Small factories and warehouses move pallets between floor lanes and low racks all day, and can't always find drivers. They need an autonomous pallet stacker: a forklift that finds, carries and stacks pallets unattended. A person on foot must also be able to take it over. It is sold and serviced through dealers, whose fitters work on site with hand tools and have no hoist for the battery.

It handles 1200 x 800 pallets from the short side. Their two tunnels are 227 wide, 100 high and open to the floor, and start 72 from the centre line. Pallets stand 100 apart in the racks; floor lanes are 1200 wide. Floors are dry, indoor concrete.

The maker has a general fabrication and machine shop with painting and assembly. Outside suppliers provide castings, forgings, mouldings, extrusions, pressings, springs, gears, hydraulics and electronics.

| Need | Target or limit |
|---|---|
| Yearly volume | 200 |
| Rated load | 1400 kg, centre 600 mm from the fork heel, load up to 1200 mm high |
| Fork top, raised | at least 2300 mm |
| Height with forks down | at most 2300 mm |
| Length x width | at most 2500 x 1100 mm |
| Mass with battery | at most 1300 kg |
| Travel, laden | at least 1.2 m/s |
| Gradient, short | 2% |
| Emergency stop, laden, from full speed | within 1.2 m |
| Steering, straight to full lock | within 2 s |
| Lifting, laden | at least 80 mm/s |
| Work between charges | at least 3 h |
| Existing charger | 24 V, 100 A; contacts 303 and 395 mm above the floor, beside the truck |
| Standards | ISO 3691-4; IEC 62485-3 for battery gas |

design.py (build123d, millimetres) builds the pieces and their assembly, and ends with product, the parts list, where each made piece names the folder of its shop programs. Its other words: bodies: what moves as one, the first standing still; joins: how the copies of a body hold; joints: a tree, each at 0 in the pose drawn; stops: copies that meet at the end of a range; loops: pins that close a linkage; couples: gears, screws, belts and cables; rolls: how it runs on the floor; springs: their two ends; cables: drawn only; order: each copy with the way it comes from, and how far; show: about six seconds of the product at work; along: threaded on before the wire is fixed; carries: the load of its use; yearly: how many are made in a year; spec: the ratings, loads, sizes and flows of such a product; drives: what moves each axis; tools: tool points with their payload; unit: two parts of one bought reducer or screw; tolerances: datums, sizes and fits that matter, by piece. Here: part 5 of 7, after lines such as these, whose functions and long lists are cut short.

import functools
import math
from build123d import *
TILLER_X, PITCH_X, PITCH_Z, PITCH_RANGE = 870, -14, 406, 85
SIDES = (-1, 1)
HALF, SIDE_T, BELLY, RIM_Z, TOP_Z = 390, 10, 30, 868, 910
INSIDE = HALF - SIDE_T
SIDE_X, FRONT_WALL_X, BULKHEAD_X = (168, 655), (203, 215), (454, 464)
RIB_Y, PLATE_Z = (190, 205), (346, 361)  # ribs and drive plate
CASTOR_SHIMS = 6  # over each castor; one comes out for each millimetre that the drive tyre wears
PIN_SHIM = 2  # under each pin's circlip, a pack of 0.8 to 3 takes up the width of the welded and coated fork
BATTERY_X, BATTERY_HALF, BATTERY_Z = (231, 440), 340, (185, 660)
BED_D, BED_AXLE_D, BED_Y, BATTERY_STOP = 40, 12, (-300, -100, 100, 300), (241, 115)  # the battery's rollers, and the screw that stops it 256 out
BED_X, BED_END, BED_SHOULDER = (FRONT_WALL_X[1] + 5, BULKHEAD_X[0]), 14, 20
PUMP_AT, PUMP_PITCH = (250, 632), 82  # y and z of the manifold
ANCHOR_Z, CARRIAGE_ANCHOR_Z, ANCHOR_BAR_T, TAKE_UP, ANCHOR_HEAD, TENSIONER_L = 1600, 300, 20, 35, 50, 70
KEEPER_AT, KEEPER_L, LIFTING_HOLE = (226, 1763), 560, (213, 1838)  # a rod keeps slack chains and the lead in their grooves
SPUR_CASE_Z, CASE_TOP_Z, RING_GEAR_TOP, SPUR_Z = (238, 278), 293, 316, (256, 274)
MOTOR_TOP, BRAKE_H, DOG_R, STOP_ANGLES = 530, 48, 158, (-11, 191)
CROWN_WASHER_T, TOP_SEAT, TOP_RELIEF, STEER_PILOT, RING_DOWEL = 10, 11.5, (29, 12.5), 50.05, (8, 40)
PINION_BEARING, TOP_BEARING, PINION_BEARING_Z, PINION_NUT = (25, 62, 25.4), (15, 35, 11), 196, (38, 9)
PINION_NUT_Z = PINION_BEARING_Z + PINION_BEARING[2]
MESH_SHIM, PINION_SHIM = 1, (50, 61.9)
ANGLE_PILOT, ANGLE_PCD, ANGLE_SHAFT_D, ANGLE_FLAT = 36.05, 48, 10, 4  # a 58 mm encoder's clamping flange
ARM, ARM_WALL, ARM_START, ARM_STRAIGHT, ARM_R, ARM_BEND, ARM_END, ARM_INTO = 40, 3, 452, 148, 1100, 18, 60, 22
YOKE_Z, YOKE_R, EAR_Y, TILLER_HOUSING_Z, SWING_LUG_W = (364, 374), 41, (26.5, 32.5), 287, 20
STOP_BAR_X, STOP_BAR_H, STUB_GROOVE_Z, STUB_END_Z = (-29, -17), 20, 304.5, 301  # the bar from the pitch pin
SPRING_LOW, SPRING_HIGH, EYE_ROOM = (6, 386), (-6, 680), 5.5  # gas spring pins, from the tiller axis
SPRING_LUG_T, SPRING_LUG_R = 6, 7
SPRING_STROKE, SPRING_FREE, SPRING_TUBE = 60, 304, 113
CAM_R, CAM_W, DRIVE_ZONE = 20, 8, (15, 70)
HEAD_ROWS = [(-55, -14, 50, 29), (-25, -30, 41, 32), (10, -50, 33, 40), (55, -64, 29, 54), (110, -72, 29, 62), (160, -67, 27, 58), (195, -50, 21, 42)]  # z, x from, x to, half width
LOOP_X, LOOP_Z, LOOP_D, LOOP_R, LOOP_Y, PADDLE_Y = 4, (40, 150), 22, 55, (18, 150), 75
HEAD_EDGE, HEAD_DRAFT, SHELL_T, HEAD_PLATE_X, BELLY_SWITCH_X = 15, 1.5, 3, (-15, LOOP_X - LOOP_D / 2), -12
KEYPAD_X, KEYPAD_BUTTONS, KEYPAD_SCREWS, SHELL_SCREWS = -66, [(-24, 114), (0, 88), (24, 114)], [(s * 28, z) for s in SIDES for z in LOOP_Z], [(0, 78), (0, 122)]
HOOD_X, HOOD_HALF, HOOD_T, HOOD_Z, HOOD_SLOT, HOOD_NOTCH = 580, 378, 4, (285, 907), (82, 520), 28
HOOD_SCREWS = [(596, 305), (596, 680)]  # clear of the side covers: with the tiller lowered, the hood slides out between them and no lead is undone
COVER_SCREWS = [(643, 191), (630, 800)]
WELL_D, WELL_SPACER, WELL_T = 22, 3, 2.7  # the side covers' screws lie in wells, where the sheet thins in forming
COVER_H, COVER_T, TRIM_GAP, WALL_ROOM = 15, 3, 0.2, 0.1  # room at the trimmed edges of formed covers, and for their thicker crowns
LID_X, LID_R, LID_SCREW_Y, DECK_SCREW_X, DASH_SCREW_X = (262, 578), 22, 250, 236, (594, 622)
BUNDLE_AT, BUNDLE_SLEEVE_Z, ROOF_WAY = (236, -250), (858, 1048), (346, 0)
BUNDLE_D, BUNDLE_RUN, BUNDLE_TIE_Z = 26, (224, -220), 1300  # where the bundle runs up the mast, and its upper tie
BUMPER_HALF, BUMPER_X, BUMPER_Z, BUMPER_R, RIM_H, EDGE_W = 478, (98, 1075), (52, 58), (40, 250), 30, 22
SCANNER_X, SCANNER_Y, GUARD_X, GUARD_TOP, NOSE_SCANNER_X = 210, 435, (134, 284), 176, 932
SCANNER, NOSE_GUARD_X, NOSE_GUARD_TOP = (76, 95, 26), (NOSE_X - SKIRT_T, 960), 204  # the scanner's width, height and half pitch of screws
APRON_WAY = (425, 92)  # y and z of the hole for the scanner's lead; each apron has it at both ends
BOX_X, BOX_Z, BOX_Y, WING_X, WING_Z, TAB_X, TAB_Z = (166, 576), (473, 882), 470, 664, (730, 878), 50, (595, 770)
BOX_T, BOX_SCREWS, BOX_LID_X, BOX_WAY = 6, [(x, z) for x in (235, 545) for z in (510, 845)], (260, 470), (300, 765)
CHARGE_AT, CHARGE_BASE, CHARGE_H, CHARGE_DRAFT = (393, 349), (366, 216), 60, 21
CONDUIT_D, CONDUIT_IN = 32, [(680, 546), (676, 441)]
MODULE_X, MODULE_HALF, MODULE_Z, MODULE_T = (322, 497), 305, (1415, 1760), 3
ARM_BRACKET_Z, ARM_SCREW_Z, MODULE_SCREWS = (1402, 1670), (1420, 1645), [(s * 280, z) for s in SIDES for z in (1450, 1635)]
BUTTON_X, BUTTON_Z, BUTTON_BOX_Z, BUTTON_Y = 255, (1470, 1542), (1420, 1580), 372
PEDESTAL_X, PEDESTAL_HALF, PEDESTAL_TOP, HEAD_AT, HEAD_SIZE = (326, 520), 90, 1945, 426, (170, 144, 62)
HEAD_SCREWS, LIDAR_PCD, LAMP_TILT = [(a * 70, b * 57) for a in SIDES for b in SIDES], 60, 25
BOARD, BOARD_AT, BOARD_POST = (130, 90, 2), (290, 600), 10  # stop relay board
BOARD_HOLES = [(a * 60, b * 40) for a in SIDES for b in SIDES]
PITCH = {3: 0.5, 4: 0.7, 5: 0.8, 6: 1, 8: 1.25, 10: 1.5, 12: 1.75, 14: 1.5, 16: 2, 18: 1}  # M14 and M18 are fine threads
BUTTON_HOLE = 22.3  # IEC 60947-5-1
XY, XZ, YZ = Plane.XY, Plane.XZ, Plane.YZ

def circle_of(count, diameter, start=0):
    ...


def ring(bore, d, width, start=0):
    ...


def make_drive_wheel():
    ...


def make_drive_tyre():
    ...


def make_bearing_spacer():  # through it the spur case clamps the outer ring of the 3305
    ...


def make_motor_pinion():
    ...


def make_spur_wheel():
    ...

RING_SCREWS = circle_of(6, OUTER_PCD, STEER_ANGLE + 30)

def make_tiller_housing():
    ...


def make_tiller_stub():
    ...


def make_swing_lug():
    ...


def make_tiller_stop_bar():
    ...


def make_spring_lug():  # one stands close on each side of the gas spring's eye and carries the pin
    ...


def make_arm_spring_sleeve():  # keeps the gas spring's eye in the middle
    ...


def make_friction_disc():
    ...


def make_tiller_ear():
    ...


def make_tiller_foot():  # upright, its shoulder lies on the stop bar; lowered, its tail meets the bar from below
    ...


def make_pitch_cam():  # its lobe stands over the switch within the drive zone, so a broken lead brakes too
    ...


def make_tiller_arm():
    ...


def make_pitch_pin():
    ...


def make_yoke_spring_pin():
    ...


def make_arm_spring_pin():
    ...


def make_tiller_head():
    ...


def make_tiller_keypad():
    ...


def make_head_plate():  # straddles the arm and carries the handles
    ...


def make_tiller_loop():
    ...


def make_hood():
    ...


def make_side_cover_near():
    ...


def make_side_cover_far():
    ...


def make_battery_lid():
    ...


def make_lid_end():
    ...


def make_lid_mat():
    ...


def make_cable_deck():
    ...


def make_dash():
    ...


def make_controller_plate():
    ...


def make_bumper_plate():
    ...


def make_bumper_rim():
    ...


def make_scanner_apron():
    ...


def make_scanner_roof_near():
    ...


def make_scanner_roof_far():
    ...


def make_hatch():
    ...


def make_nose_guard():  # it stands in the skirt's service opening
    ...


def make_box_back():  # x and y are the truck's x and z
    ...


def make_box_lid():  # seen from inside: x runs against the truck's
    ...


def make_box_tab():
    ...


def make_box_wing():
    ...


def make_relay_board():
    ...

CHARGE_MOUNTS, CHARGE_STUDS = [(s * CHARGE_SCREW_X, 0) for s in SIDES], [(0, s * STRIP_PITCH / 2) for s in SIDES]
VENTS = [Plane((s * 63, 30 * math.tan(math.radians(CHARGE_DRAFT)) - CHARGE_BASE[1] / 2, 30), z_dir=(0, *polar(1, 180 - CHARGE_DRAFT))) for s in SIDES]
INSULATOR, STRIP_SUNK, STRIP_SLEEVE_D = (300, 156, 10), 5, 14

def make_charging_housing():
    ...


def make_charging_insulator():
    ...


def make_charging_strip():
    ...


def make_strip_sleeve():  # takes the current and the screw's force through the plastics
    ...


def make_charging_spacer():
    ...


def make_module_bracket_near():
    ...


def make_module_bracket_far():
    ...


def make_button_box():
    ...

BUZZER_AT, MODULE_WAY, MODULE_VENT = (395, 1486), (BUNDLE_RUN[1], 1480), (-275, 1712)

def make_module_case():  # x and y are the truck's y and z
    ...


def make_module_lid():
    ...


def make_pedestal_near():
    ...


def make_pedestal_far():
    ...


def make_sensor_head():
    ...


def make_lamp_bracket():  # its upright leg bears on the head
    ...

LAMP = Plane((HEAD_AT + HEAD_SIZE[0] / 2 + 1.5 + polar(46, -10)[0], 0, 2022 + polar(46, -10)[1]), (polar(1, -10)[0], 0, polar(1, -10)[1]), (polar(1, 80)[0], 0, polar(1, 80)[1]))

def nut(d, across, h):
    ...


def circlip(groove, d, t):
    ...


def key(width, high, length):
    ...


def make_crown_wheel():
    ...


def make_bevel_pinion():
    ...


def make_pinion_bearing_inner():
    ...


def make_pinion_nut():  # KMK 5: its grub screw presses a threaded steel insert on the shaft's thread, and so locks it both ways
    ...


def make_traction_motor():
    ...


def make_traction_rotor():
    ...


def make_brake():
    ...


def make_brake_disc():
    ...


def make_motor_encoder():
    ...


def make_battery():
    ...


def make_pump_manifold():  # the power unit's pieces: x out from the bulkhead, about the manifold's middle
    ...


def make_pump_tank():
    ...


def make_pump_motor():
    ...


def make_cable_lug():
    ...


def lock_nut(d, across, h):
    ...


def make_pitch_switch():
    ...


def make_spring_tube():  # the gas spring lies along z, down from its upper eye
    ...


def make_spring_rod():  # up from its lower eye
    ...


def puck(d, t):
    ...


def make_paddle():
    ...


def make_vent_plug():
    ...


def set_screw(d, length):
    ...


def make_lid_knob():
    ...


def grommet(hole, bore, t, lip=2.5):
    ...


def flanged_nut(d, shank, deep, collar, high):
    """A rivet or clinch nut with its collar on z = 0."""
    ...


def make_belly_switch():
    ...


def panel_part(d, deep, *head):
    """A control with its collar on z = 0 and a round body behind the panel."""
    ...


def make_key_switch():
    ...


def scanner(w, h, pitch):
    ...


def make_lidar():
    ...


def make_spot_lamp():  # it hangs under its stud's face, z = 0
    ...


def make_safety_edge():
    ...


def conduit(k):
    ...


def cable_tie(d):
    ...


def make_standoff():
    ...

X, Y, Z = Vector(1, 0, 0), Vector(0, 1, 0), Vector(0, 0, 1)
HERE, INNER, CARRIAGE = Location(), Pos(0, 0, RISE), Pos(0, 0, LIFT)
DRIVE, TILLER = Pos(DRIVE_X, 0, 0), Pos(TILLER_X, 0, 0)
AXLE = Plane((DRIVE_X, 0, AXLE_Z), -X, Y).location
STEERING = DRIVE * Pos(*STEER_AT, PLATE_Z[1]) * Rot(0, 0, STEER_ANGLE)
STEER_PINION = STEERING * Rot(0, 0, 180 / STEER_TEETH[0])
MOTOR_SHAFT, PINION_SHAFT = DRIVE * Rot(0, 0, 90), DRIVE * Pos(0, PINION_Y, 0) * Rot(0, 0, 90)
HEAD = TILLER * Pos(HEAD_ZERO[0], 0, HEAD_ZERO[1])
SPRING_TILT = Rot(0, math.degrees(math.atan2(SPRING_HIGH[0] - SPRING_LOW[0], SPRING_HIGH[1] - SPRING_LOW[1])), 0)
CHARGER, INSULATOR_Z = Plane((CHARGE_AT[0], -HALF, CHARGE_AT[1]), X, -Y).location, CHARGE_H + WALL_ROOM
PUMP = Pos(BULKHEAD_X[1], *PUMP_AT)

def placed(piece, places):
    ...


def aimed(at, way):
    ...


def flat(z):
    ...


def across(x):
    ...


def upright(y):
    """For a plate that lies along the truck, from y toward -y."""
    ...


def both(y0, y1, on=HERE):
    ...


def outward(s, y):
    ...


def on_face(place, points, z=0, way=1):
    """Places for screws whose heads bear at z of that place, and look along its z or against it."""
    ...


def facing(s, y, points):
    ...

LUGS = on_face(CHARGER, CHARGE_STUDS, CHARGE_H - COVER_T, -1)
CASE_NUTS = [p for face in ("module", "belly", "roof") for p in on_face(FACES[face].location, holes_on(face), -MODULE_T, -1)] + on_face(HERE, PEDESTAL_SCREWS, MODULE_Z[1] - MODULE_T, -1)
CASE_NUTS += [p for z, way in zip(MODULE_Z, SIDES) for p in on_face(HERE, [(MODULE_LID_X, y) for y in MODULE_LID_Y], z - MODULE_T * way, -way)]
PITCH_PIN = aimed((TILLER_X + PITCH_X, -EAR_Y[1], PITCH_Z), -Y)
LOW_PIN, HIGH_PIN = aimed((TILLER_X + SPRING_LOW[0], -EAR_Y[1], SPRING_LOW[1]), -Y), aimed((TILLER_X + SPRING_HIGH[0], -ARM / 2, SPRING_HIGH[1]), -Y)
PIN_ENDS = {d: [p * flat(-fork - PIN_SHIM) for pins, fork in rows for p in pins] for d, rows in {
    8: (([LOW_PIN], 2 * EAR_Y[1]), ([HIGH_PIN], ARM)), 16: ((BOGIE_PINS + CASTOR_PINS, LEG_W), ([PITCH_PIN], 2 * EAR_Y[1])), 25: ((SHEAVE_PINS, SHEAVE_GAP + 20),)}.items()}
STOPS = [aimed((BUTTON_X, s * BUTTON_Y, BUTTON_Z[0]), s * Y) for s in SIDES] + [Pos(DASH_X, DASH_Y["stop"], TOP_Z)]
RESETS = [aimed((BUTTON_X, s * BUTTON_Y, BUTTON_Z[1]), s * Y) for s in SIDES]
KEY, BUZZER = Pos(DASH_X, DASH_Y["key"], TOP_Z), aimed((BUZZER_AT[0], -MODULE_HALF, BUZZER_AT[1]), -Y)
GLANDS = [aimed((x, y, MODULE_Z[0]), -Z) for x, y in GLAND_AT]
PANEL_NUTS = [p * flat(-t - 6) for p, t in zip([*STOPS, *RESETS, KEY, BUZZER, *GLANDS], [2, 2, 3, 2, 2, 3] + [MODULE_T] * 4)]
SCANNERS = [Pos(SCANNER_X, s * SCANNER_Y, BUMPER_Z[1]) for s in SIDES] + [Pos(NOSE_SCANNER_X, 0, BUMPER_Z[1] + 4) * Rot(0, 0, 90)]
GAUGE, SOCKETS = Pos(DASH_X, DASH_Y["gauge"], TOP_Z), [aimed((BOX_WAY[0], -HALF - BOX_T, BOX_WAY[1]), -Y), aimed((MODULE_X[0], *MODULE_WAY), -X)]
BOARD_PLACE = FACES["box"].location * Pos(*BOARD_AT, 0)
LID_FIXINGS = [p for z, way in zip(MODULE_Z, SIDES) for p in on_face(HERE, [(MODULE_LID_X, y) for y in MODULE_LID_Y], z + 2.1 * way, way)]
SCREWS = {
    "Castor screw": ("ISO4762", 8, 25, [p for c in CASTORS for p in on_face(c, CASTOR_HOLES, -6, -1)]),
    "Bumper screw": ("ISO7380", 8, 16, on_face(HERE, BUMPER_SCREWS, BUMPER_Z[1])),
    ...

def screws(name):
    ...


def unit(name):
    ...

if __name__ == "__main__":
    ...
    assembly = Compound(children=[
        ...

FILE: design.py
        AXLE * make_crown_wheel(),  # Crown wheel
        AXLE * make_drive_wheel(),  # Drive wheel
        AXLE * make_drive_tyre(),  # Drive tyre
        PINION_SHAFT * make_bevel_pinion(),  # Bevel pinion
        PINION_SHAFT * flat(PINION_BEARING_Z) * make_pinion_bearing_inner(),  # Pinion bearing inner
        PINION_SHAFT * flat(PINION_BEARING_Z) * ring(40.1, *PINION_BEARING[1:]),  # Pinion bearing outer
        PINION_SHAFT * flat(PINION_NUT_Z) * make_pinion_nut(),  # Pinion nut
        *placed(ring(*PINION_SHIM, MESH_SHIM), [PINION_SHAFT * flat(z) for z in (PINION_BEARING_Z - MESH_SHIM, PINION_NUT_Z)]),  # Pinion shim
        PINION_SHAFT * flat(PINION_NUT_Z + MESH_SHIM) * make_bearing_spacer(),  # Bearing spacer
        PINION_SHAFT * flat(SPUR_CASE_Z[1]) * ring(TOP_BEARING[0], 21.9, TOP_BEARING[2]),  # Top bearing inner
        PINION_SHAFT * flat(SPUR_CASE_Z[1] + TOP_SEAT - TOP_BEARING[2]) * ring(22, *TOP_BEARING[1:]),  # Top bearing outer
        PINION_SHAFT * flat(SPUR_CASE_Z[0]) * make_spur_wheel(),  # Spur wheel
        PINION_SHAFT * flat(SPUR_Z[1] + 0.05) * circlip(19, 23.2, 1.2),  # Circlip 20
        *placed(key(6, 6, 18), [PINION_SHAFT * Pos(6.5, 0, SPUR_Z[0] - 2), MOTOR_SHAFT * Pos(6, 0, SPUR_Z[0]), STEER_PINION * Pos(6, 0, CASE_TOP_Z + 2.5 - PLATE_Z[1]), MOTOR_SHAFT * Pos(6, 0, MOTOR_TOP + 1)]),  # Gear key
        MOTOR_SHAFT * flat(SPUR_Z[0] - 1) * make_motor_pinion(),  # Motor pinion
        *placed(ring(6.4, 24, 1.6), [MOTOR_SHAFT * flat(SPUR_Z[0] - 2.6), STEERING * flat(CASE_TOP_Z - 0.1 - PLATE_Z[1])]),  # Pinion washer
        DRIVE * make_traction_motor(),  # Traction motor
        MOTOR_SHAFT * make_traction_rotor(),  # Traction rotor
        DRIVE * flat(MOTOR_TOP) * make_brake(),  # Brake
        MOTOR_SHAFT * flat(MOTOR_TOP) * make_brake_disc(),  # Brake disc
        DRIVE * flat(MOTOR_TOP + BRAKE_H) * make_motor_encoder(),  # Motor encoder
        TILLER * make_tiller_housing(),  # Tiller housing
        *placed(ring(25, 28, 15), [TILLER * flat(z) for z in (TILLER_HOUSING_Z + 20, PLATE_Z[0] - 15)]),  # Tiller bush
        TILLER * flat(TILLER_HOUSING_Z) * puck(36, 10),  # Tiller angle sensor
        TILLER * flat(STUB_END_Z - 2.5) * puck(6, 2.5),  # Angle magnet
        TILLER * aimed((0, 34, TILLER_HOUSING_Z + 6), Y) * set_screw(5, 16),  # Sensor set screw
        TILLER * flat(STUB_GROOVE_Z - 0.05) * ring(25.5, 34, 2.55),  # Tiller wave washer
        TILLER * flat(PLATE_Z[1]) * make_friction_disc(),  # Friction disc
        TILLER * make_tiller_stub(),  # Tiller stub
        TILLER * flat(YOKE_Z[0]) * make_swing_lug(),  # Swing lug
        TILLER * Pos(PITCH_X + sum(STOP_BAR_X) / 2, 0, PITCH_Z + STOP_BAR_H / 2) * upright(0) * make_tiller_stop_bar(),  # Tiller stop bar
        *placed(make_spring_lug(), both(EYE_ROOM, EYE_ROOM + SPRING_LUG_T, TILLER)),  # Spring lug
        *placed(make_arm_spring_sleeve(), both(EYE_ROOM, ARM / 2, TILLER * Pos(SPRING_HIGH[0], 0, SPRING_HIGH[1]))),  # Arm spring sleeve
        *placed(make_tiller_ear(), both(*EAR_Y, TILLER)),  # Tiller ear
        PITCH_PIN * make_pitch_pin(),  # Pitch pin
        LOW_PIN * make_yoke_spring_pin(),  # Yoke spring pin
        HIGH_PIN * make_arm_spring_pin(),  # Arm spring pin
        *placed(ring(8.1, 14, PIN_SHIM), PIN_ENDS[8]),  # Pin shim 8
        *placed(circlip(7.6, 11, 0.8), [p * flat(-1.05) for p in PIN_ENDS[8]]),  # Circlip 8
        TILLER * Pos(SPRING_HIGH[0], 0, SPRING_HIGH[1]) * SPRING_TILT * make_spring_tube(),  # Gas spring tube
        TILLER * Pos(SPRING_LOW[0], 0, SPRING_LOW[1]) * SPRING_TILT * make_spring_rod(),  # Gas spring rod
        *placed(make_tiller_foot(), both(ARM / 2, ARM / 2 + 6, TILLER * Pos(PITCH_X, 0, PITCH_Z))),  # Tiller foot
        TILLER * Pos(PITCH_X, 0, PITCH_Z) * upright(CAM_W - ARM / 2) * make_pitch_cam(),  # Pitch cam
        TILLER * flat(YOKE_Z[1]) * make_pitch_switch(),  # Pitch switch
        TILLER * make_tiller_arm(),  # Tiller arm
        HEAD * across(HEAD_PLATE_X[0]) * make_head_plate(),  # Head plate
        HEAD * make_tiller_head(),  # Tiller head
        HEAD * make_tiller_keypad(),  # Tiller keypad
        *placed(make_tiller_loop(), [HEAD * Pos(LOOP_X, 0, 0) * Rot(0, 0, 90 - 90 * s) for s in SIDES]),  # Tiller loop
        *placed(ring(LOOP_D - 0.6, 31, 62), [HEAD * aimed((LOOP_X, s * (PADDLE_Y + 12), LOOP_Z[1]), s * Y) for s in SIDES]),  # Tiller grip
        *placed(make_paddle(), [HEAD * Pos(LOOP_X, s * PADDLE_Y, LOOP_Z[1]) for s in SIDES]),  # Travel paddle
        HEAD * Pos(BELLY_SWITCH_X, 0, HEAD_ROWS[-1][0] - 0.5) * make_belly_switch(),  # Belly switch
        *placed(panel_part(16, 22, (10, 0), (10, 4), (7, 7)), on_face(HEAD * across(KEYPAD_X), KEYPAD_BUTTONS, 0, -1)),  # Keypad button
        *placed(nut(16, 19, 3), on_face(HEAD * across(KEYPAD_X), KEYPAD_BUTTONS, SHELL_T)),  # Keypad nut
        *placed(ring(5.2, 7, SHELL_T), on_face(HEAD * across(HEAD_PLATE_X[0] - SHELL_T), KEYPAD_SCREWS)),  # Keypad limiter
        HERE * make_hood(),  # Hood
        *placed(flanged_nut(6, 9, 14, 13, 2.4), [p for s in SIDES for p in facing(s, INSIDE - 2.4, HOOD_SCREWS)]),  # Hood nut
        outward(-1, HALF) * make_side_cover_near(),  # Side cover near
        outward(1, HALF) * make_side_cover_far(),  # Side cover far
        *placed(ring(6.4, 12, WELL_SPACER), [p for s in SIDES for p in facing(s, HALF, COVER_SCREWS)]),  # Cover spacer
        *placed(ring(6.4, 12, 1.6), [p for s in SIDES for p in facing(s, HALF + WELL_SPACER + WELL_T, COVER_SCREWS)]),  # Cover washer
        HERE * make_battery_lid(),  # Battery lid
        across(LID_X[0] + 1) * make_lid_end(),  # Lid end
        flat(TOP_Z) * make_lid_mat(),  # Lid mat
        flat(RIM_Z) * make_cable_deck(),  # Cable deck
        Pos(*BUNDLE_AT, BUNDLE_SLEEVE_Z[0]) * ring(CONDUIT_D - 5, CONDUIT_D, BUNDLE_SLEEVE_Z[1] - BUNDLE_SLEEVE_Z[0]),  # Mast conduit
        flat(HOOD_Z[1]) * make_dash(),  # Dash
        KEY * make_key_switch(),  # Key switch
        GAUGE * panel_part(52, 45, (29, 0), (29, 4), (25, 6)),  # Charge gauge
        GAUGE * flat(-9) * ring(52, 60, 6),  # Gauge nut
        HERE * make_battery(),  # Battery
        PUMP * make_pump_manifold(),  # Pump manifold
        PUMP * make_pump_tank(),  # Pump tank
        PUMP * make_pump_motor(),  # Pump motor
        across(BULKHEAD_X[1]) * make_controller_plate(),  # Controller plate
        unit("Traction controller"),  # Traction controller
        unit("Steering controller"),  # Steering controller
        unit("Pump controller"),  # Pump controller
        unit("Main contactor-1"),  # Main contactor-1
        unit("Main contactor-2"),  # Main contactor-2
        unit("Key relay"),  # Key relay
        unit("Steering fuse"),  # Steering fuse
        unit("Safety terminal"),  # Safety terminal
        unit("Charge contactor"),  # Charge contactor
        unit("Fuse holder"),  # Fuse holder
        unit("Control fuse"),  # Control fuse
        unit("Charge fuse"),  # Charge fuse
        unit("Horn"),  # Horn
        unit("Safety controller"),  # Safety controller
        unit("Motion controller"),  # Motion controller
        unit("DC converter"),  # DC converter
        unit("Circuit breaker"),  # Circuit breaker
        unit("Computer"),  # Computer
        unit("Network switch"),  # Network switch
        unit("Radio"),  # Radio
        unit("Navigation camera"),  # Navigation camera
        unit("Height encoder"),  # Height encoder
        flat(BUMPER_Z[0]) * make_bumper_plate(),  # Bumper plate
        *placed(make_bumper_rim(), [flat(BUMPER_Z[0] - RIM_H / 2) * Rot(90 - 90 * s, 0, 0) for s in SIDES]),  # Bumper rim
        HERE * make_safety_edge(),  # Safety edge
        *placed(make_scanner_apron(), [Pos(SCANNER_X, s * SCANNER_Y, BUMPER_Z[1]) * Rot(0, 0, 90 - 90 * s) for s in SIDES]),  # Scanner apron
        *placed(grommet(16, 8, 3, lip=1.5), on_face(across(GUARD_X[1]), [(s * APRON_WAY[0], APRON_WAY[1]) for s in SIDES])),  # Apron grommet
        *placed(scanner(*SCANNER), SCANNERS),  # Safety scanner
        HERE * make_scanner_roof_near(),  # Scanner roof near
        HERE * make_scanner_roof_far(),  # Scanner roof far
        flat(BUMPER_Z[1]) * make_hatch(),  # Hatch
        HERE * make_nose_guard(),  # Nose guard
        upright(-HALF) * make_box_back(),  # Box back
        outward(1, -BOX_Y) * make_box_lid(),  # Box lid
        outward(1, -BOX_Y) * make_box_tab(),  # Box tab
        HERE * make_box_wing(),  # Box wing
        *placed(make_standoff(), on_face(BOARD_PLACE, BOARD_HOLES)),  # Board standoff
        BOARD_PLACE * flat(BOARD_POST) * make_relay_board(),  # Relay board
        CHARGER * make_charging_housing(),  # Charging housing
        CHARGER * flat(INSULATOR_Z) * make_charging_insulator(),  # Charging insulator
        *placed(make_charging_strip(), on_face(CHARGER, CHARGE_STUDS, INSULATOR_Z + INSULATOR[2] - STRIP_SUNK)),  # Charging strip
        *placed(make_strip_sleeve(), on_face(CHARGER, CHARGE_STUDS, CHARGE_H - COVER_T)),  # Strip sleeve
        *placed(make_cable_lug(), LUGS),  # Strip lug
        *placed(lock_nut(8, 13, 9.2), [p * flat(2.5) for p in LUGS]),  # Strip nut
        *placed(ring(8.4, 16, 1.6), on_face(CHARGER, CHARGE_MOUNTS, INSULATOR_Z + INSULATOR[2])),  # Block washer
        *placed(make_charging_spacer(), on_face(CHARGER, CHARGE_MOUNTS)),  # Charging spacer

        *placed(make_vent_plug(), [CHARGER * v.location * flat(2 * WALL_ROOM) for v in VENTS]),  # Vent plug
        HERE * conduit(0),  # Box conduit
        HERE * conduit(1),  # Charging conduit
        HERE * make_module_bracket_near(),  # Module bracket near
        HERE * make_module_bracket_far(),  # Module bracket far
        *placed(make_button_box(), [Pos(BUTTON_X, 0, 0) * outward(-s, -BUTTON_Y) for s in SIDES]),  # Button box
        *placed(panel_part(22, 45, (13, 0), (13, 18), (20, 20), (20, 30, 5), (8, 35)), [p * flat(1.5) for p in STOPS]),  # Stop button
        *placed(ring(BUTTON_HOLE, 60, 1.5), STOPS),  # Stop collar
        *placed(panel_part(22, 45, (15, 0), (15, 8), (22, 12), (22, 17, 3), (10, 21)), RESETS),  # Reset button
        BUZZER * panel_part(22, 30, (24, 0), (24, 6), (20, 9), (9, 9), (9, 4)),  # Buzzer
        *placed(panel_part(22, 11, (15, 0), (15, 7), (12, 7), (12, 20), (8, 26)), GLANDS),  # Cable gland
        *placed(nut(22, 27, 6), PANEL_NUTS),  # Panel nut
        across(MODULE_X[0]) * make_module_case(),  # Module case
        Plane((MODULE_X[1], 0, 0), -Y, -X).location * make_module_lid(),  # Module lid
        *placed(make_lid_knob(), LID_FIXINGS[:2]),  # Lid knob
        *placed(panel_part(36, 18, (21, 0), (21, 4), (16, 4), (16, 16)), SOCKETS),  # Bundle socket
        *placed(ring(36, 43, 5), [p * flat(-t - 5) for p, t in zip(SOCKETS, (BOX_T, MODULE_T))]),  # Socket nut
        *placed(flanged_nut(6, 8.7, 0.9, 11, 4), on_face(across(MODULE_X[0]), MODULE_SCREWS, MODULE_T)),  # Module nut
        *placed(flanged_nut(5, 6.4, 0.9, 8.7, 2), CASE_NUTS),  # Case nut
        Pos(*ROOF_WAY, MODULE_Z[1]) * grommet(20, 15, MODULE_T),  # Roof grommet
        aimed((MODULE_X[0], *MODULE_VENT), -X) * panel_part(12, 11, (8.5, 0), (8.5, 5), (6.5, 5), (6.5, 14, 2), (3, 14)),  # Module vent
        aimed((MODULE_X[0] + MODULE_T, *MODULE_VENT), X) * nut(12, 18, 6),  # Vent nut
        Pos(*BUNDLE_RUN, BUNDLE_TIE_Z) * cable_tie(BUNDLE_D),  # Bundle tie
        Pos(*BUNDLE_AT, BUNDLE_SLEEVE_Z[1] - 10) * cable_tie(CONDUIT_D),  # Conduit tie
        HERE * make_pedestal_near(),  # Pedestal near
        HERE * make_pedestal_far(),  # Pedestal far
        Pos(HEAD_AT, 0, PEDESTAL_TOP) * make_sensor_head(),  # Sensor head
        Pos(HEAD_AT, 0, PEDESTAL_TOP + HEAD_SIZE[2]) * make_lidar(),  # Lidar
        HERE * make_lamp_bracket(),  # Lamp bracket
        LAMP.location * flat(-1.5) * make_spot_lamp(),  # Spot lamp
        *screws("Castor screw"),  # Castor screw
        *screws("Bumper screw"),  # Bumper screw
        *screws("Scanner screw"),  # Scanner screw
        *screws("Nose scanner screw"),  # Nose scanner screw
        *screws("Hatch screw"),  # Hatch screw
        *screws("Roof screw"),  # Roof screw
        *screws("Crown wheel screw"),  # Crown wheel screw
        *screws("Case cover screw"),  # Case cover screw
        *screws("Neck screw"),  # Neck screw
        *screws("Case top screw"),  # Case top screw
        *screws("Wheel screw"),  # Wheel screw
        *screws("Pinion screw"),  # Pinion screw
        *screws("Motor screw"),  # Motor screw
        *screws("Brake screw"),  # Brake screw
        *screws("Encoder screw"),  # Encoder screw
        *screws("Inner ring screw"),  # Inner ring screw
        *screws("Outer ring screw"),  # Outer ring screw
        *screws("Steering motor screw"),  # Steering motor screw
        *screws("Steering encoder screw"),  # Steering encoder screw
        *screws("Tiller housing screw"),  # Tiller housing screw
        *screws("Drive plate screw"),  # Drive plate screw
        *screws("Mast screw"),  # Mast screw
        *screws("Roller bracket screw"),  # Roller bracket screw
        *screws("Strap screw"),  # Strap screw
        *screws("Ram cap screw"),  # Ram cap screw
        *screws("Rod screw"),  # Rod screw
        *screws("Ram foot screw"),  # Ram foot screw
        *screws("Carriage stop screw"),  # Carriage stop screw
        *screws("Guard screw"),  # Guard screw
        *screws("Pump screw"),  # Pump screw
        *screws("Plate screw"),  # Plate screw
        *screws("Controller screw"),  # Controller screw
        *screws("Box unit screw"),  # Box unit screw
        *screws("Module unit screw"),  # Module unit screw
        *screws("Height encoder screw"),  # Height encoder screw
        *screws("Camera screw"),  # Camera screw
        *screws("Battery screw"),  # Battery screw
        *screws("Battery stop screw"),  # Battery stop screw
        *screws("Bed screw"),  # Bed screw
        *screws("Pitch switch screw"),  # Pitch switch screw
        *screws("Door screw"),  # Door screw
        *screws("Hood screw"),  # Hood screw
        *screws("Cover screw"),  # Cover screw
        *screws("Deck screw"),  # Deck screw
        *screws("Dash screw"),  # Dash screw
        *screws("Lid screw"),  # Lid screw
        *screws("Tiller shell screw"),  # Tiller shell screw
        *screws("Keypad screw"),  # Keypad screw
        *screws("Box screw"),  # Box screw
        *screws("Box lid screw"),  # Box lid screw
        *screws("Board screw"),  # Board screw
        *screws("Charging block screw"),  # Charging block screw
        *screws("Strip screw"),  # Strip screw
        *screws("Module bracket screw"),  # Module bracket screw
        *screws("Module screw"),  # Module screw
        *screws("Module lid screw"),  # Module lid screw
        *screws("Pedestal screw"),  # Pedestal screw
        *screws("Head screw"),  # Head screw
        *screws("Lidar screw"),  # Lidar screw
        *screws("Lamp bracket screw"),  # Lamp bracket screw
        *screws("Lamp screw"),  # Lamp screw
    ])


# ---------------------------------------------------------------- Parts list
S355, S235, DC01, C45, ALLOY, IRON = "structural steel S355", "mild steel S235", "steel DC01", "steel C45", "alloy steel 42CrMo4", "cast iron"
RED, GREY, MAST, BLACK = "#d23c1e paint", "#454b55 paint", "#2f343d paint", "black plastic"
BEARING = "bearing steel 100Cr6"
# Made pieces by material and finish, with their counts
MADE = {
    (S355, RED): {"Box side plate": 1, "Plain side plate": 1, "Front wall": 1, "Bulkhead": 1, "Battery floor": 1, "Drive rib": 2, "Castor shelf": 2, "Mast foot": 2, "Bumper lug": 4,
                  "Leg": 2, "Leg web": 2, "Leg cheek": 4, "Leg nose": 2, "Bogie stop": 8, "Tiller foot": 2, "Head plate": 1, "Castor lug": 4, "Castor arm": 2, "Castor ear": 4, "Foot gusset": 2, "Pitch cam": 1},
    (S235, RED): {"Nose skirt": 1, "Battery door": 1, "Tiller arm": 1, "Tiller loop": 2, "Spring guide": 4},
    (DC01, RED): {"Battery lid": 1, "Lid end": 1},
    (S355, MAST): {"Outer rail near": 1, "Outer rail far": 1, "Lower tie": 2, "Upper tie": 2, "Anchor bar": 1, "Roller bracket": 2, "Top roller stub": 4, "Roller stub": 4, "Inner rail near": 1,
                   "Inner rail far": 1, "Track rail": 2, "Inner tie": 2, "Mast crown": 1, "Top cheek": 2, "Top tie": 1, "Sheave cheek": 6, "Carriage stop": 2,
                   "Ram base": 2, "Ram barrel": 2, "Ram head": 2, "Fork": 2, "Fork bar": 4, "Fork tip": 2, "Fork tip cheek": 4, "Fork nose": 2, "Carriage plate": 1, "Carriage side": 2,
                   "Carriage gusset": 2, "Carriage cheek": 2, "Carriage top bar": 1, "Carriage anchor bar": 1, "Drive plate": 1, "Case top": 1, "Case cover": 1, "Tiller ear": 2,
                   "Tiller housing": 1, "Bogie link": 4, "Ram saddle": 2, "Guard bar": 1, "Steering stop": 2, "Swing stop": 2, "Swing lug": 1, "Tiller stop bar": 1, "Spring lug": 2, "Heel block": 2},
    (S235, MAST): {"Ram strap": 2, "Backrest post": 2, "Backrest bar": 3, "Height flag": 1, "Mast guard": 1, "Gear guard": 1, "Fork duct": 2},
    (DC01, MAST): {"Pedestal near": 1, "Pedestal far": 1, "Lamp bracket": 1, "Box wing": 1, "Cable deck": 1, "Dash": 1},
    (S235, GREY): {"Bumper plate": 1, "Bumper rim": 2, "Scanner apron": 2, "Scanner roof near": 1, "Scanner roof far": 1, "Hatch": 1, "Nose guard": 1, "Box back": 1,
                   "Module bracket near": 1, "Module bracket far": 1},
    (DC01, GREY): {"Box lid": 1, "Box tab": 1, "Button box": 2, "Module case": 1, "Module lid": 1},
    (C45, "zinc steel"): {"Bogie pin": 4, "Sheave pin": 3, "Pitch pin": 1, "Yoke spring pin": 1, "Arm spring pin": 1},
    (C45, "blackened steel"): {"Roller axle": 4, "Encoder pinion": 1, "Sheave": 2, "Ram gland": 2, "Ram cap": 2},
    (C45, "steel"): {"Cone spacer": 1, "Crown washer": 1, "Bearing spacer": 1},
    ("spring steel", "zinc steel"): {"Castor spring": 2},
    (ALLOY, "steel"): {"Wheel shaft": 1},
    (ALLOY, "blackened steel"): {"Ring gear": 1},
    (ALLOY, MAST): {"Tiller stub": 1},
    ("galvanised steel DX51D", "zinc steel"): {"Castor shim": 2 * CASTOR_SHIMS},
    ("stainless steel 304", "steel"): {"Arm spring sleeve": 2},
    ("case-hardening steel 16MnCr5", "steel"): {"Motor pinion": 1, "Spur wheel": 1, "Steering pinion": 1},
    (S235, "steel"): {"Roller core": 4, "Ram stop tube": 2},
    (S235, "zinc steel"): {"Charging spacer": 2},
    ("hardened shaft steel", "chrome"): {"Ram rod": 2},
    ("ductile iron", "steel"): {"Ram piston": 2},
    ("ductile iron", MAST): {"Spur case": 1},
    (IRON, MAST): {"Bevel case": 1, "Drive wheel": 1},
    ("TPU", "#7a3b1c plastic"): {"Roller tyre": 4},
    ("rubber NR", "black rubber"): {"Drive tyre": 1},
    ("rubber NBR", "black rubber"): {"Case gasket": 1, "Lid mat": 1},
    ("cork", "cork"): {"Friction disc": 1},
    ("ABS", "#3a3d44 plastic"): {"Hood": 1, "Charging housing": 1},
    ("ABS", "#d23c1e plastic"): {"Side cover near": 1, "Side cover far": 1},
    ("PA6-GF30", "#d23c1e plastic"): {"Tiller head": 1},
    ("PA6-GF30", BLACK): {"Tiller keypad": 1},
    ("acetal (POM)", BLACK): {"Charging insulator": 1, "Cable pulley": 1, "Thrust pad": 8},
    ("copper", "#c9ced6 tin"): {"Charging strip": 2, "Strip sleeve": 2},
    ("aluminium 6061-T6", "#b9bcc6 paint"): {"Sensor head": 1},
    ("aluminium 5052-H32", "aluminium"): {"Controller plate": 1},
    ("FR4", "green"): {"Relay board": 1},
}


def thread(d, start, end, at=((0, 0),), male=False, pitch=None, on=XY):
    return [{"male": male, "d": d, "pitch": pitch or PITCH[d], "from": list(on.from_local_coords((u, v, start))), "to": list(on.from_local_coords((u, v, end)))} for u, v in at]


def panel_thread(deep, d=22, pitch=1.5):
    return {"threads": thread(d, -0.5, -min(deep, 14), male=True, pitch=pitch)}


TAPER, BALL_RING, BEVEL_SET = "taper roller bearing 30207, 35 x 72 x 18.25", "four-point ball slewing ring 180 x 280 x 30, sealed", "spiral bevel gearbox set 7:49, module 2.8"
DOUBLE_ROW, TOP_ROLLERS = "double-row angular contact bearing 3305, 25 x 62 x 25.4, sealed, 20 kN static", "cylindrical roller bearing NJ 202, 15 x 35 x 11, 10 kN static"
SAFETY_ENCODER, TIE = "absolute multiturn safety encoder 58 mm, clamping flange, shaft 10 with flat, two channels, PL e, 24 V", "nylon tie band, 7.6 wide"
MOTOR, GEARMOTOR = "AC traction motor 24 V 1.1 kW 2600 rpm", "steering servo gearmotor 24 V 400 W 50:1 with absolute encoder"
POWER_UNIT, CASTOR = "hydraulic power unit 24 V 2.2 kW, 2 ml, 20 MPa, 5 l, with check, relief and proportional lowering valves", "heavy swivel castor 85 x 50, polyurethane, 450 kg"
GAS_SPRING, BRAKE = f"gas spring with eyes 10/22, long rod, stroke {SPRING_STROKE}, length {SPRING_FREE}, 1200 N", "spring-applied brake 16 N m, 24 V, bore 19, 128 x 48"
GUIDE_ROLLER, BED_ROLLER = "mast guide roller bearing 35 x 75.2 x 26, inner ring 23 wide, sealed", "steel conveyor roller 40 x 206 on a 12 mm axle, 234 long, tapped M8, 150 kg"
# Bought pieces: count, name as sold, material, finish, grams, and what else they need
BOUGHT = {
    "Circlip 16": (5, "shaft circlip DIN 471 16 x 1", "spring steel", "blackened steel", 1, {"flexible": True}),
    "Circlip 25": (4, "shaft circlip DIN 471 25 x 1.2", "spring steel", "blackened steel", 2, {"flexible": True}),
    "Circlip 20": (1, "shaft circlip DIN 471 20 x 1.2", "spring steel", "blackened steel", 1.3, {"flexible": True}),
    "Circlip 8": (2, "shaft circlip DIN 471 8 x 0.8", "spring steel", "blackened steel", 0.2, {"flexible": True}),
    "Pin shim 8": (2, "pack of shim rings 8 x 14 x 2, steel, DIN 988", "spring steel", "steel", 1.6), "Pin shim 16": (5, "pack of shim rings 16 x 22 x 2, steel, DIN 988", "spring steel", "steel", 2.8),
    "Pin shim 25": (3, "pack of shim rings 25 x 35 x 2, steel, DIN 988", "spring steel", "steel", 7.3),
    "Bogie bush": (8, "wrapped composite bush 16 x 18 x 10", "phosphor bronze", "bronze", 4),
    "Roller bearing inner": (8, "BEARING 6204"), "Roller bearing outer": (8, "BEARING 6204"),
    "Roller shim": (8, "support washer DIN 988 20 x 28 x 2", "spring steel", "steel", 5),
    "Castor plate": (2, CASTOR, S235, "zinc steel", 560), "Castor fork": (2, CASTOR, S235, "zinc steel", 580), "Castor wheel": (2, CASTOR, "polyurethane", "#7a3b1c plastic", 700),
    "Droop screw": (2, "shoulder screw ISO 7379 10 x 100, M8, 12.9", ALLOY, "blackened steel", 76, {"threads": thread(8, -2, -13, male=True)}),
    "Droop washer": (2, "hardened washer DIN 6340 10.5 x 28 x 4", C45, "blackened steel", 16),
    "Bed axle": (4, BED_ROLLER, S235, "zinc steel", 200, {"threads": thread(8, BED_X[0], BED_X[0] + 18) + thread(8, BED_X[1], BED_X[1] - 18)}),
    "Bed roller": (4, BED_ROLLER, S235, "zinc steel", 480),
    "Bed shoulder screw": (4, "shoulder screw ISO 7379 10 x 20, M8, 12.9", ALLOY, "blackened steel", 27, {"threads": thread(8, -2, -13, male=True)}),
    "Guide roller": (8, GUIDE_ROLLER, BEARING, "steel", 490), "Guide roller inner": (8, GUIDE_ROLLER, BEARING, "steel", 170),
    "Bracket dowel": (4, "slotted spring pin ISO 8752 12 x 24, heavy duty", "spring steel", "blackened steel", 13), "Ring dowel": (4, "slotted spring pin ISO 8752 8 x 40, heavy duty", "spring steel", "blackened steel", 9),
    "Cable tensioner": (2, "spring-loaded cable grip M16 for 8 mm cable, 40 N, 35 of travel", S235, "zinc steel", 140, {"threads": thread(16, 18, 0, male=True)}),
    "Guide shim": (8, "shim ring 35 x 45 x 1, steel, DIN 988", "spring steel", "steel", 5),
    "Sheave bearing outer": (2, "double-row sheave bearing 25 x 62 x 24, wide inner ring, C4", BEARING, "steel", 240),
    "Sheave bearing inner": (2, "double-row sheave bearing 25 x 62 x 24, wide inner ring, C4", BEARING, "steel", 140),
    "Chain anchor": (4, "anchor bolt M16 for leaf chain BL544", ALLOY, "blackened steel", 330, {"threads": thread(16, 0, -TAKE_UP - 50, male=True)}),
    "Chain keeper": (1, f"ROD M10x{KEEPER_L}"), "Keeper nut": (2, "ISO7040 M10"),
    "Anchor nut": (4, "ISO4032 M16"), "Anchor lock nut": (6, "ISO4035 M16"), "Strip nut": (2, "ISO7040 M8"), "Cover washer": (4, "ISO7089 M6"), "Block washer": (2, "ISO7089 M8"), "Module nut": (4, "CLINCH M6"),
    "Case nut": (len(CASE_NUTS), "CLINCH M5"), "Angle magnet": (1, "MAGNET 6x2.5"), "Strip lug": (2, "tubular cable lug 25 mm2, M8", "copper", "tin", 12),
    "Keypad limiter": (4, "knurled compression limiter 5.2 x 7 x 3", "brass C360", "brass", 0.5),
    "Sensor set screw": (1, "ISO4026 M5x16"), "Switch nut": (3, "ISO4035 M12x1"), "Sensor nut": (5, "sensor lock nut M18 x 1", "brass C360", "nickel", 7, {"threads": thread(18, 0, 4, pitch=1)}),
    "Keypad nut": (3, "panel nut M16 x 1", "brass C360", "nickel", 3, {"threads": thread(16, 0, 3, pitch=1)}),
    "Gauge nut": (1, "ring nut M52 x 1.5", "PA6", BLACK, 6, {"threads": thread(52, 0, 6, pitch=1.5)}), "Socket nut": (2, "ring nut M36 x 1.5", "PA6", BLACK, 3, {"threads": thread(36, 0, 5, pitch=1.5)}),
    "Mast conduit": (1, "slit flexible conduit 32, 190 long", "rubber EPDM", "black rubber", 45),
    "Roof grommet": (1, "rubber grommet for a 20 mm hole, 20 x 15, 3 mm panel", "rubber", "black rubber", 2, {"flexible": True}),
    "Hose grommet": (2, "rubber edge guard for 12 mm plate, 250 long", "rubber", "black rubber", 14), "Bay grommet": (1, "membrane cable entry plate 80 x 155 for a 10 mm wall", "rubber EPDM", "black rubber", 50),
    "Wall grommet": (1, "rubber grommet for a 16 mm hole, 16 x 8, 12 mm panel", "rubber", "black rubber", 3, {"flexible": True}),
    "Apron grommet": (2, "rubber grommet for a 16 mm hole, 16 x 8, 3 mm panel", "rubber", "black rubber", 2, {"flexible": True}),
    "Bleed valve": (2, "angled bleed valve M6, 315 bar", S235, "zinc steel", 18, {"threads": thread(6, 0, -7, male=True, on=YZ)}),
    "Rod seal": (2, "hydraulic rod seal 35 x 45 x 7, polyurethane u-cup, 400 bar", "polyurethane 93 shore a", "blue", 4.22),
    "Rod wiper": (2, "rod wiper 35 x 43 x 7, polyurethane in a steel case", "TPU", "blue plastic", 4),
    "Rod bush": (2, "wrapped composite bush 35 x 39 x 20", "phosphor bronze", "bronze", 36), "Rod washer": (2, "ISO7089 M12"),
    "Gland O-ring": (2, "ORING 41x2.5"), "Back-up ring": (2, "scarf-cut back-up ring 41.1 x 45 x 1.4, PTFE, 400 bar", "PTFE", "white plastic", 0.8, {"flexible": True}),
    "Port elbow": (2, "hydraulic elbow M14 x 1.5 with hose-burst valve, 315 bar", S235, "zinc steel", 120, {"threads": thread(14, 0, -12, male=True, on=YZ)}),
    "Ram foot washer": (2, "hardened washer DIN 6340 10.5 x 28 x 4", C45, "blackened steel", 16),
    "Pinion washer": (2, "large washer 6.4 x 24 x 1.6", S235, "zinc steel", 5),
    "Photo sensor": (4, "photoelectric sensor M18, 24 V", "brass C360", "nickel", 45, {"threads": thread(18, 0, -34, male=True)}),
    "Centre switch": (1, "inductive safety switch M12, two channels, 4 mm range, PL d, 24 V", "brass C360", "nickel", 35, {"threads": thread(12, 0, -55, male=True, pitch=1)}),
    "Height switch": (1, "inductive safety switch M12, two channels, 8 mm range, PL d, 24 V", "brass C360", "nickel", 35, {"threads": thread(12, 0, -55, male=True, pitch=1)}),
    "Travel switch": (1, "inductive safety switch M18, two channels, 8 mm range, PL d, 24 V", "brass C360", "nickel", 80, {"threads": thread(18, 0, -70, male=True)}),
    "Steering encoder": (1, SAFETY_ENCODER, "aluminium A380", "aluminium", 380, {"threads": thread(4, 0, 8, circle_of(3, ANGLE_PCD))}),
    "Encoder shaft": (1, SAFETY_ENCODER, "stainless steel 304", "steel", 45), "Pinion set screw": (1, "ISO4026 M5x8"),
    "Pitch switch": (1, "flat inductive safety switch 32 x 20 x 8, raised face, two channels, 2 mm range, 24 V", "PBT-GF30", "yellow plastic", 20),
    "Pallet": (1, "plastic pallet 1200 x 800 with three runners", "HDPE", "#e0303c plastic", 16000, {"prop": True}),
    "Cartons": (1, "fourteen cartons in stretch wrap", "card", "#b98f72 paint", 60000, {"prop": True}),
    "Ball ring outer": (1, BALL_RING, ALLOY, "steel", 4000, {"threads": thread(10, 30, 2, RING_SCREWS)}), "Ball ring inner": (1, BALL_RING, ALLOY, "steel", 3300),
    "Steering motor": (1, GEARMOTOR, "aluminium A380", "black paint", 4600),
    "Steering shaft": (1, GEARMOTOR, ALLOY, "steel", 470, {"threads": thread(6, CASE_TOP_Z + 2 - PLATE_Z[1], CASE_TOP_Z + 18 - PLATE_Z[1])}),
    "Steering dog": (1, "hardened dowel pin ISO 8734 12 x 35, m6", BEARING, "ground steel", 31), "Case dowel": (2, "ISO2338 6x24"), "Neck dowel": (2, "ISO2338 8x16"),
    "Oil plug": (1, "screw plug M12 with sealing ring", S235, "zinc steel", 18, {"threads": thread(12, 0, -10, male=True)}),
    "Breather plug": (1, "breather plug M12 with valve and sealing ring", "brass C360", "brass", 22, {"threads": thread(12, 0, -10, male=True)}),
    "Taper cup": (2, TAPER, BEARING, "ground steel", 106), "Taper cone": (2, TAPER, BEARING, "ground steel", 214),
    "Shaft seal": (1, "rotary shaft seal 45 x 72 x 8, type AS", "rubber NBR", "black rubber", 30),
    "Gear key": (4, "parallel key DIN 6885 A 6 x 6 x 18", C45, "steel", 5),
    "Crown wheel": (1, BEVEL_SET, "case-hardening steel 16MnCr5", "steel", 2300),
    "Bevel pinion": (1, BEVEL_SET, "case-hardening steel 16MnCr5", "steel", 370, {"threads": thread(25, PINION_NUT_Z - 1, PINION_NUT_Z + PINION_NUT[1] + 2, male=True, pitch=1.5)}),
    "Pinion nut": (1, "slotted lock nut KMK 5 with locking insert, M25 x 1.5", C45, "steel", 30, {"threads": thread(25, 0, PINION_NUT[1], pitch=1.5)}),
    "Pinion shim": (2, "pack of shim rings 50 x 62 x 1, steel, DIN 988", "spring steel", "steel", 8), "Crown shim": (1, "pack of shim rings 35 x 45 x 1, steel, DIN 988", "spring steel", "steel", 5),
    "Pinion bearing inner": (1, DOUBLE_ROW, BEARING, "steel", 130), "Pinion bearing outer": (1, DOUBLE_ROW, BEARING, "steel", 230),
    "Top bearing inner": (1, TOP_ROLLERS, BEARING, "steel", 15), "Top bearing outer": (1, TOP_ROLLERS, BEARING, "steel", 35),
    "Traction motor": (1, MOTOR, "aluminium A380", "aluminium", 11000, {"threads": thread(6, MOTOR_TOP, MOTOR_TOP - 14, circle_of(3, 112))}),
    "Traction rotor": (1, MOTOR, C45, "steel", 5500, {"threads": thread(6, SPUR_Z[0] - 0.5, SPUR_Z[0] + 15.5)}),
    "Brake": (1, BRAKE, S235, "zinc steel", 2700, {"threads": thread(4, BRAKE_H, BRAKE_H - 10, circle_of(2, 46, 90))}), "Brake disc": (1, BRAKE, S235, "steel", 300),
    "Motor encoder": (1, "two-channel safety encoder, hollow shaft 10, 24 V", "aluminium A380", BLACK, 150),
    "Tiller bush": (2, "wrapped composite bush 25 x 28 x 15", "phosphor bronze", "bronze", 14),
    "Tiller angle sensor": (1, "contactless angle sensor 36 mm, two channels, 5 V", "PBT-GF30", BLACK, 25),
    "Tiller wave washer": (1, "crest-to-crest wave spring 25.5 x 34, 5 free, 150 N at 2.5", "spring steel", "blackened steel", 4),
    "Gas spring tube": (1, GAS_SPRING, S235, "black paint", 148), "Gas spring rod": (1, GAS_SPRING, C45, "chrome", 113),
    "Tiller grip": (2, "rubber grip for 22 mm tube, 31 x 62", "rubber EPDM", "black rubber", 28),
    "Travel paddle": (2, "travel paddle switch with handle clip 22 mm, 24 V", "PA6-GF30", "#d23c1e plastic", 45), "Belly switch": (1, "belly reverse switch, 24 V", "PA6", "#e0303c plastic", 70),
    "Keypad button": (3, "push button 16 mm, 24 V", "PA6", "grey plastic", 8, panel_thread(22, 16, 1)),
    "Hood nut": (4, "blind rivet nut M6, flat head, sheet 3-5.5", S235, "zinc steel", 5, {"threads": thread(6, 2.4, -14)}),
    "Cover spacer": (4, "spacer sleeve 6.4 x 12 x 3", "PA6", BLACK, 0.3),
    "Key switch": (1, "key selector switch 22 mm, off, manual, automatic", "PA6", BLACK, 60, panel_thread(45)),
    "Charge gauge": (1, "battery charge gauge 52 mm, 24 V", "PC", BLACK, 80, panel_thread(45, 52)),
    "Battery": (1, "valve-regulated lead-acid traction battery 24 V 210 Ah in a steel tray, with plug", S235, "black paint", 190000, {"threads": thread(12, BATTERY_Z[1], BATTERY_Z[1] - 24, [BATTERY_STOP])}),
    "Pump manifold": (1, POWER_UNIT, "aluminium 6061-T6", "aluminium", 3500, {"threads": thread(10, 0, 20, [(s * PUMP_PITCH / 2, 0) for s in SIDES], on=YZ)}),
    "Pump tank": (1, POWER_UNIT, "HDPE", "white plastic", 6000), "Pump motor": (1, POWER_UNIT, S235, "black paint", 9000),
    "Traction controller": (1, "AC motor controller 24 V 200 A with brake output, CAN", "aluminium A380", BLACK, 1700),
    "Steering controller": (1, "servo steering controller 24 V 60 A, CAN", "aluminium A380", BLACK, 700),
    "Pump controller": (1, "DC pump controller 24 V 200 A with valve output, CAN", "aluminium A380", BLACK, 900),
    "Main contactor": (2, "DC contactor 24 V 250 A with mirror contact", "PBT-GF30", BLACK, 600), "Charge contactor": (1, "DC contactor 24 V 125 A", "PBT-GF30", BLACK, 450),
    "Fuse holder": (1, "fuse holder with 200 A fuse", "PBT-GF30", BLACK, 120), "Control fuse": (1, "fuse holder with 15 A fuse", "PBT-GF30", BLACK, 90),
    "Charge fuse": (1, "fuse holder with 125 A fuse", "PBT-GF30", BLACK, 110), "Horn": (1, "horn 24 V 1.5 A", S235, "zinc steel", 250),
    "Steering fuse": (1, "fuse holder with 40 A fuse", "PBT-GF30", BLACK, 90), "Key relay": (1, "power relay 24 V 30 A on a screw base", "PBT-GF30", BLACK, 90),
    "Safety terminal": (1, "passive distribution box, 12 keyed sockets and a trunk socket, 24 V", "PA6", "yellow plastic", 220),
    "Safety controller": (1, "two-channel safety controller 24 V with speed and position monitor, PL e", "PC", "yellow plastic", 450), "Motion controller": (1, "vehicle motion controller 24 V, CAN and Ethernet", "aluminium A380", "aluminium", 600),
    "DC converter": (1, "DC converter 24 V to 24 V, 300 W, common minus", "aluminium A380", "aluminium", 500), "Computer": (1, "fanless industrial computer 24 V 90 W", "aluminium 6063-T6", "aluminium", 3600),
    "Circuit breaker": (1, "electronic circuit breaker 24 V, 8 channels of 1 to 6 A, current limiting", "PC", "grey plastic", 160),
    "Network switch": (1, "Ethernet switch, 8 ports, 24 V", S235, "black paint", 450), "Radio": (1, "ultra-wideband and WLAN radio 24 V", "PC", BLACK, 400),
    "Navigation camera": (1, "stereo navigation camera 24 V", "aluminium A380", "black paint", 900), "Height encoder": (1, "absolute draw-wire safety encoder 3 m, two channels, PL d, 24 V", "aluminium A380", "black paint", 500),
    "Pallet camera": (1, "3D pallet camera 24 V", "aluminium A380", "black paint", 350),
    "Safety edge": (1, "pressure-sensitive safety edge 22 x 38, bent to shape", "rubber EPDM", "#2b2d31 plastic", 2200),
    "Safety scanner": (3, "safety laser scanner 270 degrees, PL d, 24 V", "aluminium A380", BLACK, 800, {"threads": thread(5, 0, 10, [(s * SCANNER[2], 0) for s in SIDES])}),
    "Board standoff": (4, "hexagon standoff M3 x 10, male and female", "brass C360", "nickel", 2, {"threads": thread(3, 0, -3.5, male=True) + thread(3, BOARD_POST, 3)}),
    "Lid knob": (2, "star knob 25 with stud M5 x 10", "PA6", BLACK, 7, {"threads": thread(5, 0, -10, male=True)}),
    "Vent plug": (2, "snap-in vent plug 20 mm", "PA6", BLACK, 6),
    "Module vent": (1, "pressure-equalising vent M12 x 1", "brass C360", "nickel", 15, panel_thread(11, 12, 1)), "Vent nut": (1, "ISO4035 M12x1"),
    "Bundle tie": (1, TIE, "PA6", "white plastic", 2, {"flexible": True}), "Conduit tie": (1, TIE, "PA6", "white plastic", 2, {"flexible": True}),
    "Box conduit": (1, "flexible conduit 32, 170 long", "rubber EPDM", "black rubber", 40), "Charging conduit": (1, "flexible conduit 32, 200 long", "rubber EPDM", "black rubber", 48),
    "Stop button": (3, "emergency stop button 22 mm, 40 mm head, 2 NC", "PA6", "red plastic", 56, panel_thread(45)), "Stop collar": (3, "stop button legend disc 60 mm", "PA6", "yellow plastic", 4),
    "Reset button": (2, "lit mushroom reset button 22 mm, 1 NO, 24 V", "PC", "#bfe3e0 plastic", 50, panel_thread(45)),
    "Buzzer": (1, "panel buzzer 22 mm, 24 V", "PA6", "grey plastic", 30, panel_thread(30)), "Cable gland": (3, "cable gland M22 x 1.5", "PA6", BLACK, 14, panel_thread(11)),
    "Panel nut": (10, "panel nut M22 x 1.5", "PA6", "grey plastic", 3, {"threads": thread(22, 0, 6, pitch=1.5)}),
    "Bundle socket": (2, "circular panel socket 36 mm, 48 poles, with keyed plug", "PA6", BLACK, 60, panel_thread(18, 36)),
    "Lidar": (1, "3D navigation lidar 24 V", "aluminium A380", "white paint", 830, {"threads": thread(5, 0, 10, circle_of(4, LIDAR_PCD, 45))}),
    "Spot lamp": (1, "blue warning spot lamp 24 V 6 W", "aluminium A380", "black paint", 250, {"threads": thread(8, 0, -12)}),
}
PIECES = {name: {"folder": name.lower().replace(" ", "_"), "material": material, "finish": finish} for (material, finish), names in MADE.items() for name in names}
PIECES |= {name: dict(zip(("bought", "material", "finish", "grams"), row[1:5]), **(row[5] if len(row) > 5 else {})) for name, row in BOUGHT.items()}
PIECES |= {name: {"bought": f"{standard} M{d}x{length}"} for name, (standard, d, length, _) in SCREWS.items()}
PIECES["Hood screw"]["finish"] = RED
